**Background**

We run flying schools for camera pilots and keep our own fleet of small multirotors. Students crash them daily, and we pay for every repair. We already stock motors, speed controllers, flight controllers, cameras and batteries. We need a bare hexacopter frame kit to carry them.

**Goals**

- Six rotors in the 300 mm class (motor circle 300 mm), with 127 mm propellers and at least 8 mm between neighbouring propeller discs.
- A forward camera view at least 60° wide, with no propeller in it.
- A broken arm can be changed at the field with no more than three hand tools, leaving the flight electronics and camera in place.
- The camera goes in and out without opening the frame.

**Constraints**

- Volume: 2,000 kits a year. Cost: at most 40 euros a kit, fasteners included.
- Bare frame: at most 240 g, and it must fit a case compartment of 370 x 310 x 55 mm.
- Payload: 565 g, spread over the frame.
- Thrust: up to 5 N at each rotor. The motors reach 25,500 rpm unloaded, and no fastener may work loose.
- Use: outdoors in dry weather, -10 to 50 °C. The empty frame must survive a 1.5 m drop.

It must accept:

- motors with M3 holes at 16 x 19 mm, M2 holes at 12 x 16 mm, or three screws up to M2.5 on a 16 mm circle, with 7 mm clear at the shaft;
- flight controllers with M3 holes on a 30.5 or 45 mm square;
- a 32 mm square board camera with M2 holes on a 28 mm square and a 14 mm lens head;
- 20 mm battery straps;
- an SMA bulkhead aerial socket.

---

**Six propellers and a clear view**

The motor circle and propeller size are given, so the first choice is where the rotors sit on the circle. A regular hexagon with two rotors at the front puts neighbours 150 mm apart. From a lens at the nose, the front discs then leave only about 26° clear. A larger circle would open the view but leave the 300 mm class.

I bunch the rotors toward the tail instead, 55.6° apart. Neighbours are 2 x 150 x sin 27.8° = 139.9 mm apart, which leaves 12.9 mm between discs. The two front motors are 197 mm apart, and the view opens to about 74°.

**What the plates are made of**

Flat parts suit 2,000 kits a year: they need no moulds, and a broken one is cheap to replace. The material is a choice between carbon laminate, aluminium sheet and glass-epoxy. Carbon is stiffer and lighter, but the sheet costs several times as much and would take too much of the 40 euros. I estimate the laminate parts at 167 g in glass-epoxy. In aluminium they would weigh 167 x 2.7 / 1.85 = 244 g, over the limit before any screw is added.

So everything flat is FR4 without copper, coated black: 3 mm for the arms and 1.5 mm for the rest. It chars under a laser and frays in a die, so it is drilled and routed. Windows and strap slots get a 1.2 mm corner radius, just over that of a 2 mm bit, and the tab slots get round reliefs.

**A root that lets go of its arm**

Each arm is clamped between an inner and an outer centre plate by three M3 fasteners: a pair 11 mm apart and one 14 mm behind. The alternative is a single 3 mm plate with the arms bolted to one face. For the same sheet weight, two 1.5 mm skins held 3 mm apart are (6³ - 3³) / 3³ = 7 times as stiff in bending where the arms tie them together. An arm can also be drawn straight out between them.

The worst arm has its motor 84.5 mm from the bolt pair. At 5 N the moment is 422 N mm. The section through the pair is 21.1 mm wide, less two 3.2 mm holes, so the stress is 422 / (14.7 x 3² / 6) = 19 MPa, which is low for this laminate: it stands about 340 MPa. With a modulus of 20 GPa the arm bends about 1.2 mm; at 2 mm thick it would bend about 4 mm, so I stay at 3 mm. The rear fastener of the three carries 5 x 84.5 / 14 = 30 N.

Tightening to 0.6 N m gives about 0.6 / (0.2 x 0.003) = 1 kN a bolt, less the nut's drag, and friction holds the arm's heading in flight, though a crash can turn it within its holes' play.

Four arms are alike. The two front ones are 14.5 mm shorter. A long arm there would bring its rear bolt head to 13.9 mm from the centre line, in the way of the 32 mm camera board as it moves forward. A second arm type is the price.

The bolts are M3 x 12 button heads with nylon-insert nuts. An M3 x 10 would end flush: 6 mm of stack and 4 mm of nut. That would leave 1.25 mm of full thread in the locking collar, or 0.7 mm with the thickest sheet and the shortest bolt. The M3 x 12 reaches 2 mm past its nut, so the whole collar grips.

**One cage for camera and boards**

The frame flies with the outer plate lowest and a deck on top for the battery. I draw it lying on its deck, so up in the drawing is down in flight.

A separate camera pod, stacked on the board bay, would let that bay be low. But plates and fasteners already take 15 mm. A 32.5 mm pod and even a 15 mm board bay would bring the total past 60 mm, and the case allows 55. So camera and boards share one cage, 32.5 mm clear, and the frame is 48 mm high.

Eight turned 6061-T6 standoffs carry the deck. The front pair is 38 mm apart and 5.5 mm across, which leaves 32.5 mm for the board. The camera enters from the side, behind the front arms' bolt heads, which stand 1.65 mm into the cage, and moves forward between these two. Two of the eight stand at the rear arms' third holes, where one M3 x 12 screw holds both arm and standoff.

The camera's plate stands upright at the nose, with two tabs top and bottom in slots. It is 32.6 mm tall, so the deck and inner plate pinch it and it needs no brackets or screws. This makes the standoffs' length their critical size.

The propellers turn beside the cage, so the deck is narrower than the centre plates. Its nearest corner stays about 11 mm outside the discs.

Flight controllers sit on a solid seat in the inner plate, on four bought nylon spacers on the 30.5 mm square; the 45 mm square is drilled too. Speed controllers lie on the arm shanks. Their leads run inward between the standoffs, and a 20 x 9 mm window under the boards passes cables. Slots take straps and cable ties.

**Building it and opening it again**

The outer plate goes on a pin board first, then the arms, then the inner plate. Pins through each arm's shaft hole and shank hole set its heading. Bolts drop in from above and get their nuts from below. Spacers and standoffs follow; their screws, except the two long ones, pass through 6 mm holes in the outer plate, and their heads lie in the 3 mm gap between the plates. The camera plate and the deck come last.

The standoffs are thread-locked to the inner plate, while the deck screws have a nylon patch. A deck screw has to let go before its standoff turns.

To change an arm, three nuts come off, the bolts are pushed into the cage and the arm slides out. At the rear it is two nuts and the long screw, which goes back with fresh thread lock that has to set before the next flight. A nut that runs through its nylon by hand is replaced. The deck stays on.

**Against the brief**

- Class and disc gap: met as built on pins, with a 300 mm circle and a 12.9 mm gap; missed at worst after a field change or a crash. The thinnest M3 bolt, 2.87 mm, has 0.33 mm of play in its hole, so a changed arm can sit skewed by 0.33 / 8.1 x 90 = 3.7 mm at the motor. Two neighbours skewed toward each other leave about 6 mm. The spacing of the motors has to be measured before the nuts are tightened, and after a crash.
- View: met, about 74° against 60°.
- Arm change: met for the frame's own joint, with a 2 mm key and a 5.5 mm nut driver; the boards and camera stay in. The motor and its speed controller come away with the arm and have to be moved to the new one. M2 motors need a smaller key for that, which would be a fourth tool beside a spanner and a rule for the motor spacing. So the nut driver does the work of both: it is at least 150 mm long and marked with the 140 mm between neighbouring motors, and its socket is at least 7 mm deep, to take the bolt ends. Each school is to get one with its first kits; it isn't in the model yet. The motor's key is then the third tool; that the speed controller needs no fourth is to be tested.
- Camera access: met when no strap runs through the deck's front slots, with 0.25 mm on each side, or a little under 0.1 mm if both standoffs sit inward in their hole play.
- Size: met, 334 x 280 x 48 mm in 370 x 310 x 55 mm.
- Mass: estimated at 210 to 220 g, to be weighed.
- Payload: six rotors give 30 N against a flying weight of 0.775 x 9.81 = 7.6 N. The arms are covered by the 5 N case; the deck under its battery is to be tested.
- Thrust of 5 N: met for the arms. The centre plates are to be tested. I estimate that they stand about 40 N at one rotor and an arm about 80 N, so a hard vertical blow may damage a plate before the cheaper arm. The plates must get stronger at the roots, or the arm weaker, before release.
- Loosening at motor speed: to be tested. A loose arm or battery could fall on someone, so the arm bolts reach right through their nuts, though this makes the frame 2 mm taller than M3 x 10 bolts would and lands it on their ends. The deck screws have a nylon patch, since dry ones would be held by their tightening alone; that they still let go before their standoffs turn is to be tested. The board spacers' screws and nuts have no lock so far and need one.
- Temperature and dry outdoor use: met by the materials from -10 to 50 °C. The laminate softens above 110 °C, and the nuts' nylon serves from -50 to 120 °C.
- Drop of 1.5 m: to be tested.
- Interfaces: met, except that M2 motors need washers, which have to be added to the kit: a 3.8 mm head barely spans the 3.2 mm slots. The paddle takes all three motor patterns, with webs down to 0.9 mm between its holes and 7 mm clear at the shaft. Both board patterns are drilled; the lens hole is 15 mm, the strap slots 20.5 mm and the aerial's hole 6.5 mm.
- Cost: not costed, so the 40 euros aren't shown; quotes for 2,000 kits have to be obtained. Glass laminate, flat parts without moulds and standard M3 hardware serve it.

Two more points stay open. There are no legs, so the frame lands on the ends of its arm bolts; that a nut still runs off a scraped end is to be tested, and if it doesn't, the outer plate needs feet. And if routing leaves a camera plate 0.1 mm short, the pinch is gone and the plate can rattle within the 0.2 mm play of its slots. Its height must be drawn larger or held closer.

design.py (build123d, millimetres) builds the pieces and their assembly, and ends with product, the parts list, where each made piece names the folder of its shop programs. Its other words: bodies: what moves as one, the first standing still; joints: a tree, each at 0 in the pose drawn; after: joints that move first; order: each copy with the way it comes from, and how far; show: about six seconds of the product at work; comes_out: pulls right out; carries: the load of its use; yearly: how many are made in a year; spec: the ratings, loads, sizes and flows of such a product; tools: tool points with their payload; tolerances: datums, sizes and fits that matter, by piece.

FILE: design.py
"""Hexacopter frame kit, 300 mm class, in glass-epoxy plate. It lies on its deck; +y is the nose."""

from math import cos, radians, sin, tan

from build123d import *


# Stock and heights
# The plates are structure, not circuits: woven glass-epoxy with no copper, coated black, drilled and routed.
LAMINATE = "FR4"  # ordered in the kit's own 1.5 and 3 mm, which are not stock board thicknesses
SHEET_CLASS = "IPC-4101 class C"  # 1.5 within 0.075 and 3 within 0.13, so a root's stack is 6.3 at most
LAMINATE_LOOK = "#343532 plastic"
POST_ALLOY = "aluminium 6061-T6"
PLATE_T = 1.5
ARM_T = 3
CAGE_H = 32.5  # clear height between deck and inner plate: a 32 mm board camera, with play
M3, M3_PITCH, TIP_CHAMFER = 3, 0.5, 0.35
HEAD_D, HEAD_H, HEAD_RIM, HEAD_TOP_D, KEY_AF, KEY_DEPTH = 5.7, 1.65, 0.25, 2.6, 2, 1.1  # ISO 7380 M3
NUT_AF, NUT_CORNERS_D, NUT_HEX_H, NUT_H, COLLAR_D, COLLAR_R = 5.5, 6.4, 2.4, 4, 5.2, 0.6  # ISO 10511 M3
BOLT_L = 12  # reaches 2 past its nut; a 10 would end flush, with as little as 0.7 of full thread in the locking collar
ROOT_SCREW_L, SCREW_L = 12, 8
DECK_Z = HEAD_H
CAGE_Z = DECK_Z + PLATE_T
INNER_Z = CAGE_Z + CAGE_H
ARM_Z = INNER_Z + PLATE_T
OUTER_Z = ARM_Z + ARM_T
TOP_Z = OUTER_Z + PLATE_T

# Holes and routed corners
SCREW_HOLE_D = 3.2  # M3; friction in the clamped stack keeps an arm from rocking
ACCESS_D = 6  # passes a button head and its key
CORNER_R = 1.2  # just over the radius of a 2 mm router bit
SLOT_W, STRAP_L, TIE_L = 3, 20.5, 12.5  # slots for a 20 mm strap and for cable ties

# Rotor stations: evenly spaced on one circle from the tail, which leaves a wide gap for the camera
MOTOR_CIRCLE_R = 150
MOTOR_STEP = 55.6  # 140 mm between neighbours, for 127 mm propellers
THRUST_N = 5  # about the most that a 2204 motor pulls on three cells, toward the deck's side
SHORT_REACH, LONG_REACH = 70, 84.5  # motor axis to the root's bolt pair
STATIONS = {"rear": (0.5, -59.5, LONG_REACH), "side": (1.5, -8.5, LONG_REACH), "front": (2.5, 34, SHORT_REACH)}  # steps from the tail, arm's heading, reach

# Arm: the origin is the motor axis, +x points outward
PADDLE_TIP = 17.8
PADDLE_FRONT, PADDLE_BACK = (9.5, 13.5), (-12, 14.2)
NECK, NECK_R = (-18, 8.3), 4
ARM_ROOT_HALF_W = 10.7
BOLT_PITCH, BOLT_APEX = 11, 14
ROOT_HEEL, ROOT_POINT, ROOT_R = 5, 26, 6  # pointed root behind the bolt pair
SHAFT_HOLE_D = 7
MOTOR_SLOT_IN, MOTOR_SLOT_OVER = 13, 0.4  # the slots run from this spacing to a little past the motor's
MOTOR_ALONG, MOTOR_ACROSS = 16, 19  # motor base 16 x 19 M3; the slots also take 12 x 16 M2
MOTOR_THIRD = 120  # two holes complete a circle of 16 for three screws, M2.5 at most
SMALL_HOLE_D, SHANK_HOLE_X = 3, -28

# Half outlines from the nose to the tail: x, y, corner radius
NOSE = [(0, 95, 85), (20.5, 90.5, 2), (22.5, 86, 2)]
BODY_EDGE = [*NOSE, (29.5, 83, 3), (38, 89, 3), (51.5, 69, 2), (33.5, 50, 34), (33.5, 20.5, 17), (73, 5.5, 3), (69.5, -17, 2),
             (36.5, -22.5, 6), (32, -41, 44), (39.5, -60, 2), (21, -71, 12), (15, -95.5, 2)]
DECK_EDGE = [*NOSE, (29, 83, 4), (33, 76, 6), (26, 60, 60), (26, 22, 30), (35, 8, 8), (35, -4, 8), (26, -14, 18), (26, -38, 40), (33.5, -57, 4),
             (19, -63, 5), (19, -74, 4), (14.5, -83.5, 2)]  # behind the arms and under the side lobes

# Centre plates; pairs are mirrored about x = 0
FC_SQUARES = (30.5, 45)  # flight controller patterns, M3
# Standoffs; the front pair leaves 32.5 for the camera's board, and a fourth pair stands under the rear arms' apex holes
POSTS = [(19, 77), (30, 0), (14.6, -70.5)]
SPARE_HOLES = [(26.3, 56), (26.3, 37.5)]
FRONT_WINDOW = [(0, 65.3), (11, 58.5), (11, 53), (0, 42)]
REAR_WINDOW = [(0, -42), (11, -52.5), (11, -59), (0, -65)]
LONG_WINDOW = [(0, 17.5), (5.3, 13), (5.3, -11), (0, -14.5)]  # about its own middle
LONG_WINDOW_YS = (20, -19.5)
OUTER_SLOTS = [(19.5, 41, STRAP_L), (12, 32.5, STRAP_L), (28.3, 13, TIE_L), (19.5, 0, STRAP_L), (28.3, -13, TIE_L), (11.5, -33.5, STRAP_L), (19.5, -35.5, TIE_L)]
TAIL_SLOT = (6, -79, STRAP_L)
INNER_WINDOW = [(8.5, 17.5), (17.5, 29), (17.5, 38)]  # before and behind the board seat
CABLE_WINDOW = (20, 9)
INNER_SLOTS = [(22, 0, TIE_L), TAIL_SLOT]

# Tab joints
TAB_W, TAB_X, TAB_PLAY, RELIEF_D = 6, 5, 0.2, 2  # the play takes 0.075 on the sheet and 0.1 on the routing
CAMERA_Y = 87.5
BULKHEAD_SLOT_L, BULKHEAD_Y, BULKHEAD_RELIEF_D = 15, -75, 3  # spare slot in the deck's tail

# Deck
AERIAL_D, AERIAL_Y = 6.5, -67  # SMA bulkhead socket
DECK_SLOTS = [(19, 60, STRAP_L), (19, 30, STRAP_L), (20, -4.5, STRAP_L), (14, -2, TIE_L)]
DECK_HOLE = (17, -26)
DECK_WINDOW_YS = (60, 21, -18)

# Camera plate
CAMERA_W, CAMERA_CORNER_R, TAB_LEAD = 34, 2, 0.4
CAMERA_PINCH = 0.1  # the front screws spring the noses of deck and inner plate onto its shoulders, half of this each, with about 10 N
CAMERA_H = CAGE_H + CAMERA_PINCH
LENS_D = 15  # passes the 14 mm head of an M12 lens
CAMERA_SQUARE, M2_HOLE_D = 28, 2.2  # corner holes of a 32 mm board camera, which stands behind the plate on its own M2 pillars
CAMERA_TIES, CAMERA_TIE_SLOT = [(12, 6), (12, -6)], (2.4, 6)  # cable ties round a small cased camera

# Standoff: round and waisted, in the kit's own length
POST_D, POST_WAIST_D, POST_LAND, POST_CHAMFER = 5.5, 4.4, 3, 0.3
POST_THREAD_L, TAP_DRILL_D, POST_DRILL_L, DRILL_POINT = 8, 2.5, 10, 118

# Nylon board spacer M3, male-female
SPACER_L, SPACER_STUD_L, SPACER_THREAD_L = 10, 6, 8


def both_sides(points):
    """Each point and its mirror image about x = 0."""
    return [(side * x, y) for x, y, *_ in points for side in (1, -1)]


def closed(half):
    """A half outline, followed by its mirror image."""
    return [*half, *((-x, *rest) for x, *rest in reversed(half) if x)]


def square(size):
    return both_sides([(size / 2, size / 2), (size / 2, -size / 2)])


def arm_place(station, side):
    """The motor axis and heading of an arm; side is 1 on +x, -1 on -x."""
    steps, heading, _ = STATIONS[station]
    angle = radians(steps * MOTOR_STEP)
    return Location((side * MOTOR_CIRCLE_R * sin(angle), -MOTOR_CIRCLE_R * cos(angle), 0), (0, 0, heading if side > 0 else 180 - heading))


def root_holes(reach):
    """The bolt pair and the apex hole of an arm."""
    return [(-reach, BOLT_PITCH / 2), (-reach, -BOLT_PITCH / 2), (-reach - BOLT_APEX, 0)]


def root_points(station, side):
    """The same three holes in the centre plates."""
    return [tuple((arm_place(station, side) * Pos(*hole)).position)[:2] for hole in root_holes(STATIONS[station][2])]


ROOT_POINTS = [point for station in STATIONS for side in (1, -1) for point in root_points(station, side)]
ROOT_POST_POINTS = [root_points("rear", side)[2] for side in (1, -1)]
BOLT_POINTS = [point for point in ROOT_POINTS if point not in ROOT_POST_POINTS]
POST_POINTS = both_sides(POSTS)
BOARD_POINTS = [point for size in FC_SQUARES for point in square(size)]
SPACER_POINTS = square(FC_SQUARES[0])
TAB_POINTS = both_sides([(TAB_X, CAMERA_Y)])


def rounded(corners):
    """A face through corners (x, y, radius); with no radius given, a corner has the router's."""
    with BuildSketch(mode=Mode.PRIVATE) as face:
        with BuildLine():
            FilletPolyline([c[:2] for c in corners], radius=[c[2] if len(c) > 2 else CORNER_R for c in corners], close=True)
        make_face()
    return face.sketch if face.face().normal_at().Z > 0 else Sketch([-face.face()])


def slots(pairs):
    """Mirrored pairs of strap and tie slots (x, y, length)."""
    with BuildSketch(mode=Mode.PRIVATE) as cuts:
        for x, y, length in pairs:
            with Locations(both_sides([(x, y)])):
                RectangleRounded(SLOT_W, length, CORNER_R)
    return cuts.sketch


def tab_slot(length, relief_d):
    """A slot for a plate's square tab, with a relief at each corner."""
    with BuildSketch(mode=Mode.PRIVATE) as cut:
        Rectangle(length, PLATE_T + TAB_PLAY)
        with GridLocations(length - relief_d, PLATE_T + TAB_PLAY, 2, 2):
            Circle(relief_d / 2)
    return cut.sketch


def arm(reach):
    with BuildPart() as piece:
        with BuildSketch() as blank:
            with BuildLine():
                Polyline(PADDLE_FRONT, PADDLE_BACK, NECK, (-reach - ROOT_HEEL, ARM_ROOT_HALF_W), (-reach - ROOT_POINT, 0))
                mirror(about=Plane.XZ)
                ThreePointArc(PADDLE_FRONT, (PADDLE_TIP, 0), (PADDLE_FRONT[0], -PADDLE_FRONT[1]))
            make_face()
            for x, radius in ((PADDLE_FRONT[0], CORNER_R), (PADDLE_BACK[0], CORNER_R), (NECK[0], NECK_R), (-reach - ROOT_HEEL, ROOT_R), (-reach - ROOT_POINT, ROOT_R)):
                fillet(blank.vertices().filter_by_position(Axis.X, x - 0.01, x + 0.01), radius)
        extrude(amount=ARM_T, dir=(0, 0, 1))
        with BuildSketch():
            for pattern, angle in ((MOTOR_ALONG, 0), (MOTOR_ACROSS, 90)):
                with PolarLocations((pattern + MOTOR_SLOT_OVER + MOTOR_SLOT_IN) / 4, 2, start_angle=angle):
                    SlotCenterToCenter((pattern + MOTOR_SLOT_OVER - MOTOR_SLOT_IN) / 2, SCREW_HOLE_D)
        extrude(amount=ARM_T, mode=Mode.SUBTRACT)
        Hole(SHAFT_HOLE_D / 2)
        with PolarLocations(MOTOR_ALONG / 2, 2, start_angle=MOTOR_THIRD, angular_range=2 * MOTOR_THIRD):
            Hole(SMALL_HOLE_D / 2)
        with Locations((SHANK_HOLE_X, 0)):
            Hole(SMALL_HOLE_D / 2)
        with Locations(root_holes(reach)):
            Hole(SCREW_HOLE_D / 2)
    return piece.part


def make_long_arm():
    return arm(LONG_REACH)


def make_short_arm():
    return arm(SHORT_REACH)


def centre_blank():
    """What both centre plates share: outline, end windows, camera tab slots and root holes."""
    with BuildSketch(mode=Mode.PRIVATE) as blank:
        add(rounded(closed(BODY_EDGE)))
        for window in (FRONT_WINDOW, REAR_WINDOW):
            add(rounded(closed(window)), mode=Mode.SUBTRACT)
        with Locations(TAB_POINTS):
            add(tab_slot(TAB_W + TAB_PLAY, RELIEF_D), mode=Mode.SUBTRACT)
        with Locations(ROOT_POINTS):
            Circle(SCREW_HOLE_D / 2, mode=Mode.SUBTRACT)
    return blank.sketch


def make_outer_plate():
    with BuildPart() as piece:
        extrude(centre_blank(), amount=PLATE_T)
        with BuildSketch():
            add(slots([*OUTER_SLOTS, TAIL_SLOT]))
            with Locations([(0, y) for y in LONG_WINDOW_YS]):
                add(rounded(closed(LONG_WINDOW)))
        extrude(amount=PLATE_T, mode=Mode.SUBTRACT)
        with Locations(POST_POINTS + BOARD_POINTS + both_sides(SPARE_HOLES)):
            Hole(ACCESS_D / 2)
    return piece.part


def make_inner_plate():
    with BuildPart() as piece:
        extrude(centre_blank(), amount=PLATE_T)
        with BuildSketch():
            add(slots(INNER_SLOTS))
            with PolarLocations(0, 2):
                add(rounded(closed(INNER_WINDOW)))
            RectangleRounded(*CABLE_WINDOW, CORNER_R)
        extrude(amount=PLATE_T, mode=Mode.SUBTRACT)
        with Locations(POST_POINTS + BOARD_POINTS + both_sides(SPARE_HOLES)):
            Hole(SCREW_HOLE_D / 2)
    return piece.part


def make_deck():
    with BuildPart() as piece:
        extrude(rounded(closed(DECK_EDGE)), amount=PLATE_T)
        with BuildSketch():
            add(slots(DECK_SLOTS))
            with Locations([(0, y) for y in DECK_WINDOW_YS]):
                add(rounded(closed(LONG_WINDOW)))
            with Locations(TAB_POINTS):
                add(tab_slot(TAB_W + TAB_PLAY, RELIEF_D))
            with Locations((0, BULKHEAD_Y)):
                add(tab_slot(BULKHEAD_SLOT_L, BULKHEAD_RELIEF_D))
        extrude(amount=PLATE_T, mode=Mode.SUBTRACT)
        with Locations(POST_POINTS + ROOT_POST_POINTS + both_sides([DECK_HOLE])):
            Hole(SCREW_HOLE_D / 2)
        with Locations((0, AERIAL_Y)):
            Hole(AERIAL_D / 2)
    return piece.part


def make_camera_plate():
    """Stands across the nose, pinched between deck and inner plate, with its tabs in their slots."""
    with BuildPart() as piece:
        with BuildSketch() as blank:
            RectangleRounded(CAMERA_W, CAMERA_H, CAMERA_CORNER_R)
            with Locations(both_sides([(TAB_X, 0)])):
                Rectangle(TAB_W, CAGE_H + 2 * PLATE_T)
            rows = blank.vertices().group_by(Axis.Y)
            chamfer(rows[0] + rows[-1], TAB_LEAD)
            with Locations((0, CAMERA_H / 2), (0, -CAMERA_H / 2)):
                SlotOverall(2 * TAB_X - TAB_W, RELIEF_D, mode=Mode.SUBTRACT)
                with Locations(both_sides([(TAB_X + (TAB_W + RELIEF_D) / 2, 0)])):
                    Circle(RELIEF_D / 2, mode=Mode.SUBTRACT)
            with Locations(both_sides(CAMERA_TIES)):
                SlotOverall(CAMERA_TIE_SLOT[1], CAMERA_TIE_SLOT[0], rotation=90, mode=Mode.SUBTRACT)
        extrude(amount=PLATE_T)
        Hole(LENS_D / 2)
        with Locations(square(CAMERA_SQUARE)):
            Hole(M2_HOLE_D / 2)
    return piece.part


def make_standoff():
    r, c = POST_D / 2, POST_CHAMFER
    point = TAP_DRILL_D / 2 / tan(radians(DRILL_POINT / 2))
    with BuildPart() as piece:
        with BuildSketch(Plane.XZ):
            with BuildLine():
                Polyline((r, POST_LAND), (r, c), (r - c, 0), (0, 0), (0, CAGE_H), (r - c, CAGE_H), (r, CAGE_H - c), (r, CAGE_H - POST_LAND))
                ThreePointArc((r, POST_LAND), (POST_WAIST_D / 2, CAGE_H / 2), (r, CAGE_H - POST_LAND))
            make_face()
        revolve(axis=Axis.Z)
        with BuildSketch(Plane.XZ):  # M3 at both ends, with a countersunk mouth
            Polygon((0, 0), (M3 / 2 + c, 0), (M3 / 2, c), (M3 / 2, POST_THREAD_L), (TAP_DRILL_D / 2, POST_THREAD_L), (TAP_DRILL_D / 2, POST_DRILL_L), (0, POST_DRILL_L + point), align=None)
            mirror(about=Plane.XZ.offset(-CAGE_H / 2))
        revolve(axis=Axis.Z, mode=Mode.SUBTRACT)
    return piece.part


def make_button_screw(length):
    with BuildPart() as piece:
        with BuildSketch(Plane.XZ):
            with BuildLine():
                Polyline((HEAD_TOP_D / 2, HEAD_H), (0, HEAD_H), (0, -length), (M3 / 2 - TIP_CHAMFER, -length), (M3 / 2, TIP_CHAMFER - length), (M3 / 2, 0), (HEAD_D / 2, 0), (HEAD_D / 2, HEAD_RIM))
                RadiusArc((HEAD_TOP_D / 2, HEAD_H), (HEAD_D / 2, HEAD_RIM), HEAD_D / 2)
            make_face()
        revolve(axis=Axis.Z)
        with BuildSketch(Plane.XY.offset(HEAD_H)):
            RegularPolygon(KEY_AF / 2, 6, major_radius=False)
        extrude(amount=-KEY_DEPTH, mode=Mode.SUBTRACT)
    return piece.part


def make_nut():
    with BuildPart() as piece:
        Cylinder(NUT_CORNERS_D / 2, NUT_HEX_H, align=(Align.CENTER, Align.CENTER, Align.MIN))
        chamfer(piece.edges().filter_by(GeomType.CIRCLE), TIP_CHAMFER)
        with BuildSketch():
            RegularPolygon(NUT_AF / 2, 6, major_radius=False)
        extrude(amount=NUT_HEX_H, mode=Mode.INTERSECT)
        Hole(M3 / 2)
    return piece.part


def make_lock_nut():
    """Drawn as one body with its nylon insert"""
    with BuildPart() as piece:
        add(make_nut())
        with BuildSketch(Plane.XY.offset(NUT_HEX_H)):
            Circle(COLLAR_D / 2)
        extrude(amount=NUT_H - NUT_HEX_H)
        fillet(piece.edges().sort_by(Axis.Z)[-1], COLLAR_R)
        Hole(M3 / 2)
    return piece.part


def make_board_spacer():
    with BuildPart() as piece:
        with BuildSketch():
            RegularPolygon(NUT_AF / 2, 6, major_radius=False)
        extrude(amount=SPACER_L)
        with BuildSketch():
            Circle(M3 / 2)
        extrude(amount=SPACER_L + SPACER_STUD_L)
        chamfer(piece.edges().sort_by(Axis.Z)[-1], TIP_CHAMFER)
        with BuildSketch():
            Circle(M3 / 2)
        extrude(amount=SPACER_THREAD_L, mode=Mode.SUBTRACT)
    return piece.part


def copies(name, count):
    return [f"{name}-{n + 1}" for n in range(count)]


def in_pairs(inside, outside):
    """Assembly steps: one piece from the cage's side, then at once the nut or screw that fastens it from the other."""
    return [{"put": [name], "from": way, "travel": 20} for pair in zip(inside, outside) for name, way in zip(pair, (DOWN, UP))]


def m3_thread(male, start, end):
    return {"male": male, "d": M3, "pitch": M3_PITCH, "from": [0, 0, start], "to": [0, 0, end]}


if __name__ == "__main__":
    long_arm, short_arm, standoff = make_long_arm(), make_short_arm(), make_standoff()
    bolt, root_screw, screw = (make_button_screw(length) for length in (BOLT_L, ROOT_SCREW_L, SCREW_L))
    lock_nut, spacer, spacer_nut = make_lock_nut(), make_board_spacer(), make_nut()
    over = Rot(180, 0, 0)
    assembly = Compound(children=[
        Pos(0, 0, INNER_Z) * make_inner_plate(),  # Inner plate-1
        Pos(0, 0, OUTER_Z) * make_outer_plate(),  # Outer plate-1
        Pos(0, 0, DECK_Z) * make_deck(),  # Deck-1
        Pos(0, CAMERA_Y + PLATE_T / 2, CAGE_Z + CAGE_H / 2) * Rot(90, 0, 0) * make_camera_plate(),  # Camera plate-1
        *[Pos(0, 0, ARM_Z) * arm_place(station, side) * long_arm for station in ("rear", "side") for side in (1, -1)],  # Long arm
        *[Pos(0, 0, ARM_Z) * arm_place("front", side) * short_arm for side in (1, -1)],  # Short arm
        *[Pos(x, y, INNER_Z) * over * bolt for x, y in BOLT_POINTS],  # Arm bolt
        *[Pos(x, y, TOP_Z) * lock_nut for x, y in BOLT_POINTS],  # Lock nut
        *[Pos(x, y, CAGE_Z) * standoff for x, y in POST_POINTS + ROOT_POST_POINTS],  # Standoff
        *[Pos(x, y, TOP_Z) * root_screw for x, y in ROOT_POST_POINTS],  # Root screw, thread lock
        *[Pos(x, y, ARM_Z) * screw for x, y in POST_POINTS],  # Standoff screw, thread lock
        *[Pos(x, y, DECK_Z) * over * screw for x, y in POST_POINTS + ROOT_POST_POINTS],  # Deck screw, nylon patch
        *[Pos(x, y, INNER_Z) * over * spacer for x, y in SPACER_POINTS],  # Board spacer
        *[Pos(x, y, ARM_Z) * screw for x, y in SPACER_POINTS],  # Spacer screw
        *[Pos(x, y, INNER_Z - SPACER_L) * over * spacer_nut for x, y in SPACER_POINTS],  # Spacer nut
    ])

UP, DOWN = [0, 0, 1], [0, 0, -1]
ARMS = copies("Long arm", 4) + copies("Short arm", 2)

# The kit has no motors, circuits or cables, and nothing in it moves in flight. The joints below are service moves, not axes:
# a root's nuts are run off, its bolts are pushed out, and the broken arm is drawn from between the plates, with the deck left on.
# An L-key holds the bolt heads that lie under the deck's edge; at a rear arm the third fastener is the root screw.
CHANGED_ARM, CHANGED_PLACE = "Long arm-4", arm_place("side", -1)
CHANGED_ROOT = dict(enumerate(root_points("side", -1), 1))
BOLT_OUT, ARM_OUT = BOLT_L + 2, 50  # the strokes end with the piece in the hand, not at a stop
NUT_CLEAR = 360 * 2 * NUT_H / M3_PITCH
NUT_OFF = NUT_CLEAR + 360 * BOLT_OUT / M3_PITCH
NUTS_OFF = {f"root nut {k}": NUT_OFF for k in CHANGED_ROOT}
BOLTS_OUT = {f"root bolt {k}": BOLT_OUT for k in CHANGED_ROOT}

product = {
    "name": "Hexacopter frame kit",
    "yearly": 2000,
    "pieces": {
        "Inner plate": {"folder": "inner_plate", "material": LAMINATE, "finish": LAMINATE_LOOK},
        "Outer plate": {"folder": "outer_plate", "material": LAMINATE, "finish": LAMINATE_LOOK},
        "Deck": {"folder": "deck", "material": LAMINATE, "finish": LAMINATE_LOOK},
        "Camera plate": {"folder": "camera_plate", "material": LAMINATE, "finish": LAMINATE_LOOK},
        "Long arm": {"folder": "long_arm", "material": LAMINATE, "finish": LAMINATE_LOOK},
        "Short arm": {"folder": "short_arm", "material": LAMINATE, "finish": LAMINATE_LOOK},
        "Standoff": {"folder": "standoff", "material": POST_ALLOY, "finish": "aluminium",  # clear anodised
                     "threads": [m3_thread(False, 0, POST_THREAD_L), m3_thread(False, CAGE_H, CAGE_H - POST_THREAD_L)]},
        "Arm bolt": {"bought": f"ISO7380 M3x{BOLT_L}", "finish": "blackened steel"},
        "Lock nut": {"bought": "ISO10511 M3", "finish": "zinc steel"},
        # Low-strength lock keeps each standoff on the inner plate. The deck's screws have a nylon patch and must let go first, which is to be tested;
        # a root screw lets go while both end faces of its standoff are still clamped. No standoff should have to be held in service.
        "Root screw, thread lock": {"bought": f"ISO7380 M3x{ROOT_SCREW_L}", "finish": "blackened steel"},
        "Standoff screw, thread lock": {"bought": f"ISO7380 M3x{SCREW_L}", "finish": "blackened steel"},
        "Deck screw, nylon patch": {"bought": f"ISO7380 M3x{SCREW_L}", "finish": "blackened steel"},
        "Spacer screw": {"bought": f"ISO7380 M3x{SCREW_L}", "finish": "blackened steel"},
        "Board spacer": {"bought": f"nylon hexagon spacer M3 x {SPACER_L} + {SPACER_STUD_L}, male-female", "material": "PA6", "finish": "white plastic", "grams": 0.3,
                         "threads": [m3_thread(False, 0, SPACER_THREAD_L), m3_thread(True, SPACER_L, SPACER_L + SPACER_STUD_L)]},
        "Spacer nut": {"bought": "nylon hexagon nut M3", "material": "PA6", "finish": "white plastic", "grams": 0.05, "threads": [m3_thread(False, 0, NUT_HEX_H)]},
    },
    "bodies": {
        "frame": [],
        "changed arm": [CHANGED_ARM],
        **{f"root nut {k}": [f"Lock nut-{BOLT_POINTS.index(point) + 1}"] for k, point in CHANGED_ROOT.items()},
        **{f"root bolt {k}": [f"Arm bolt-{BOLT_POINTS.index(point) + 1}"] for k, point in CHANGED_ROOT.items()},
    },
    "joints": [
        *[{"name": f"root bolt {k}", "type": "slide", "on": "frame", "moves": f"root bolt {k}", "at": [*point, INNER_Z], "axis": DOWN,
           "range": [0, BOLT_OUT], "after": {f"root nut {k}": NUT_OFF}, "comes_out": True} for k, point in CHANGED_ROOT.items()],
        *[{"name": f"root nut {k}", "type": "screw", "on": f"root bolt {k}", "moves": f"root nut {k}", "at": [*point, TOP_Z], "axis": UP, "pitch": M3_PITCH,
           "range": [0, NUT_OFF], "comes_out": True} for k, point in CHANGED_ROOT.items()],
        # The arm is clamped, with no play; the plates let go of it once its nuts are off
        {"name": "arm change", "type": "slide", "on": "frame", "moves": "changed arm", "at": [*CHANGED_ROOT[3], ARM_Z + ARM_T / 2],
         "axis": list(CHANGED_PLACE.x_axis.direction), "range": [0, ARM_OUT], "after": {**NUTS_OFF, **BOLTS_OUT}, "comes_out": True},
    ],
    "show": [
        {"move": dict.fromkeys(NUTS_OFF, NUT_CLEAR), "seconds": 1.2},
        {"move": {**NUTS_OFF, **BOLTS_OUT}, "seconds": 0.6},
        {"move": {"arm change": ARM_OUT}, "seconds": 1.2},
        {"move": {"arm change": 0}, "seconds": 1.2},
        {"move": {**dict.fromkeys(NUTS_OFF, NUT_CLEAR), **dict.fromkeys(BOLTS_OUT, 0)}, "seconds": 0.6},
        {"move": dict.fromkeys(NUTS_OFF, 0), "seconds": 1.2},
    ],
    "tools": [{"on": "Inner plate-1", "at": [0, 0, INNER_Z], "payload_kg": 0.565}],  # drives, boards, battery and cameras are spread over the frame; taken at its middle
    "carries": [{"on": ARMS, "newtons": len(ARMS) * THRUST_N}],
    "spec": {
        "size": [333, 278, None],
        "grams": 210,
        "use": "vehicle, outdoor",  # flown in dry weather
        "celsius": [-10, 50],
        "drop_mm": 1500,
        "rpm": 25500,  # the buyer's motors, unloaded
        "mates": [*(["Inner plate-1", f"holes {size}"] for size in FC_SQUARES), ["Camera plate-1", f"holes {CAMERA_SQUARE}"]],
        "loads": [{"on": name, "newtons": THRUST_N, "way": DOWN, "at": [*tuple(place.position)[:2], OUTER_Z]}
                  for name, place in (("Long arm-3", arm_place("side", 1)), ("Short arm-1", arm_place("front", 1)))],
    },
    # The standoffs' length sets the pinch on the camera plate
    "tolerances": {"Standoff": {"datums": [[POST_WAIST_D / 2, 0, 0]], "features": [{"at": [POST_WAIST_D / 2, 0, CAGE_H], "place": 0.03}]}},
    # The frame is built as it flies, outer plate lowest, so what comes from DOWN is laid on from above and stays by its weight.
    # The stack lies on a pin board that is open under the nuts: two pins in the rear apex holes locate both plates,
    # and two at each arm take its shaft hole and shank hole. Each bolt is dropped through the laid stack and gets its nut at once.
    # With all nuts tight the frame comes off the pins; one gripper then holds each spacer or standoff while the other drives its screw.
    "order": [
        {"put": ["Outer plate-1"]},
        {"put": ARMS, "from": DOWN, "travel": 15},
        {"put": ["Inner plate-1"], "from": DOWN, "travel": 15},
        *in_pairs(copies("Arm bolt", len(BOLT_POINTS)), copies("Lock nut", len(BOLT_POINTS))),
        *in_pairs(copies("Board spacer", 4), copies("Spacer screw", 4)),
        {"put": copies("Spacer nut", 4), "from": DOWN, "travel": 10},
        *in_pairs(copies("Standoff", 8), copies("Standoff screw, thread lock", 6) + copies("Root screw, thread lock", 2)),
        {"put": ["Camera plate-1"], "from": DOWN, "travel": 40},
        {"put": ["Deck-1"], "from": DOWN, "travel": 15},
        {"put": copies("Deck screw, nylon patch", 8), "from": DOWN, "travel": 10},
    ],
}
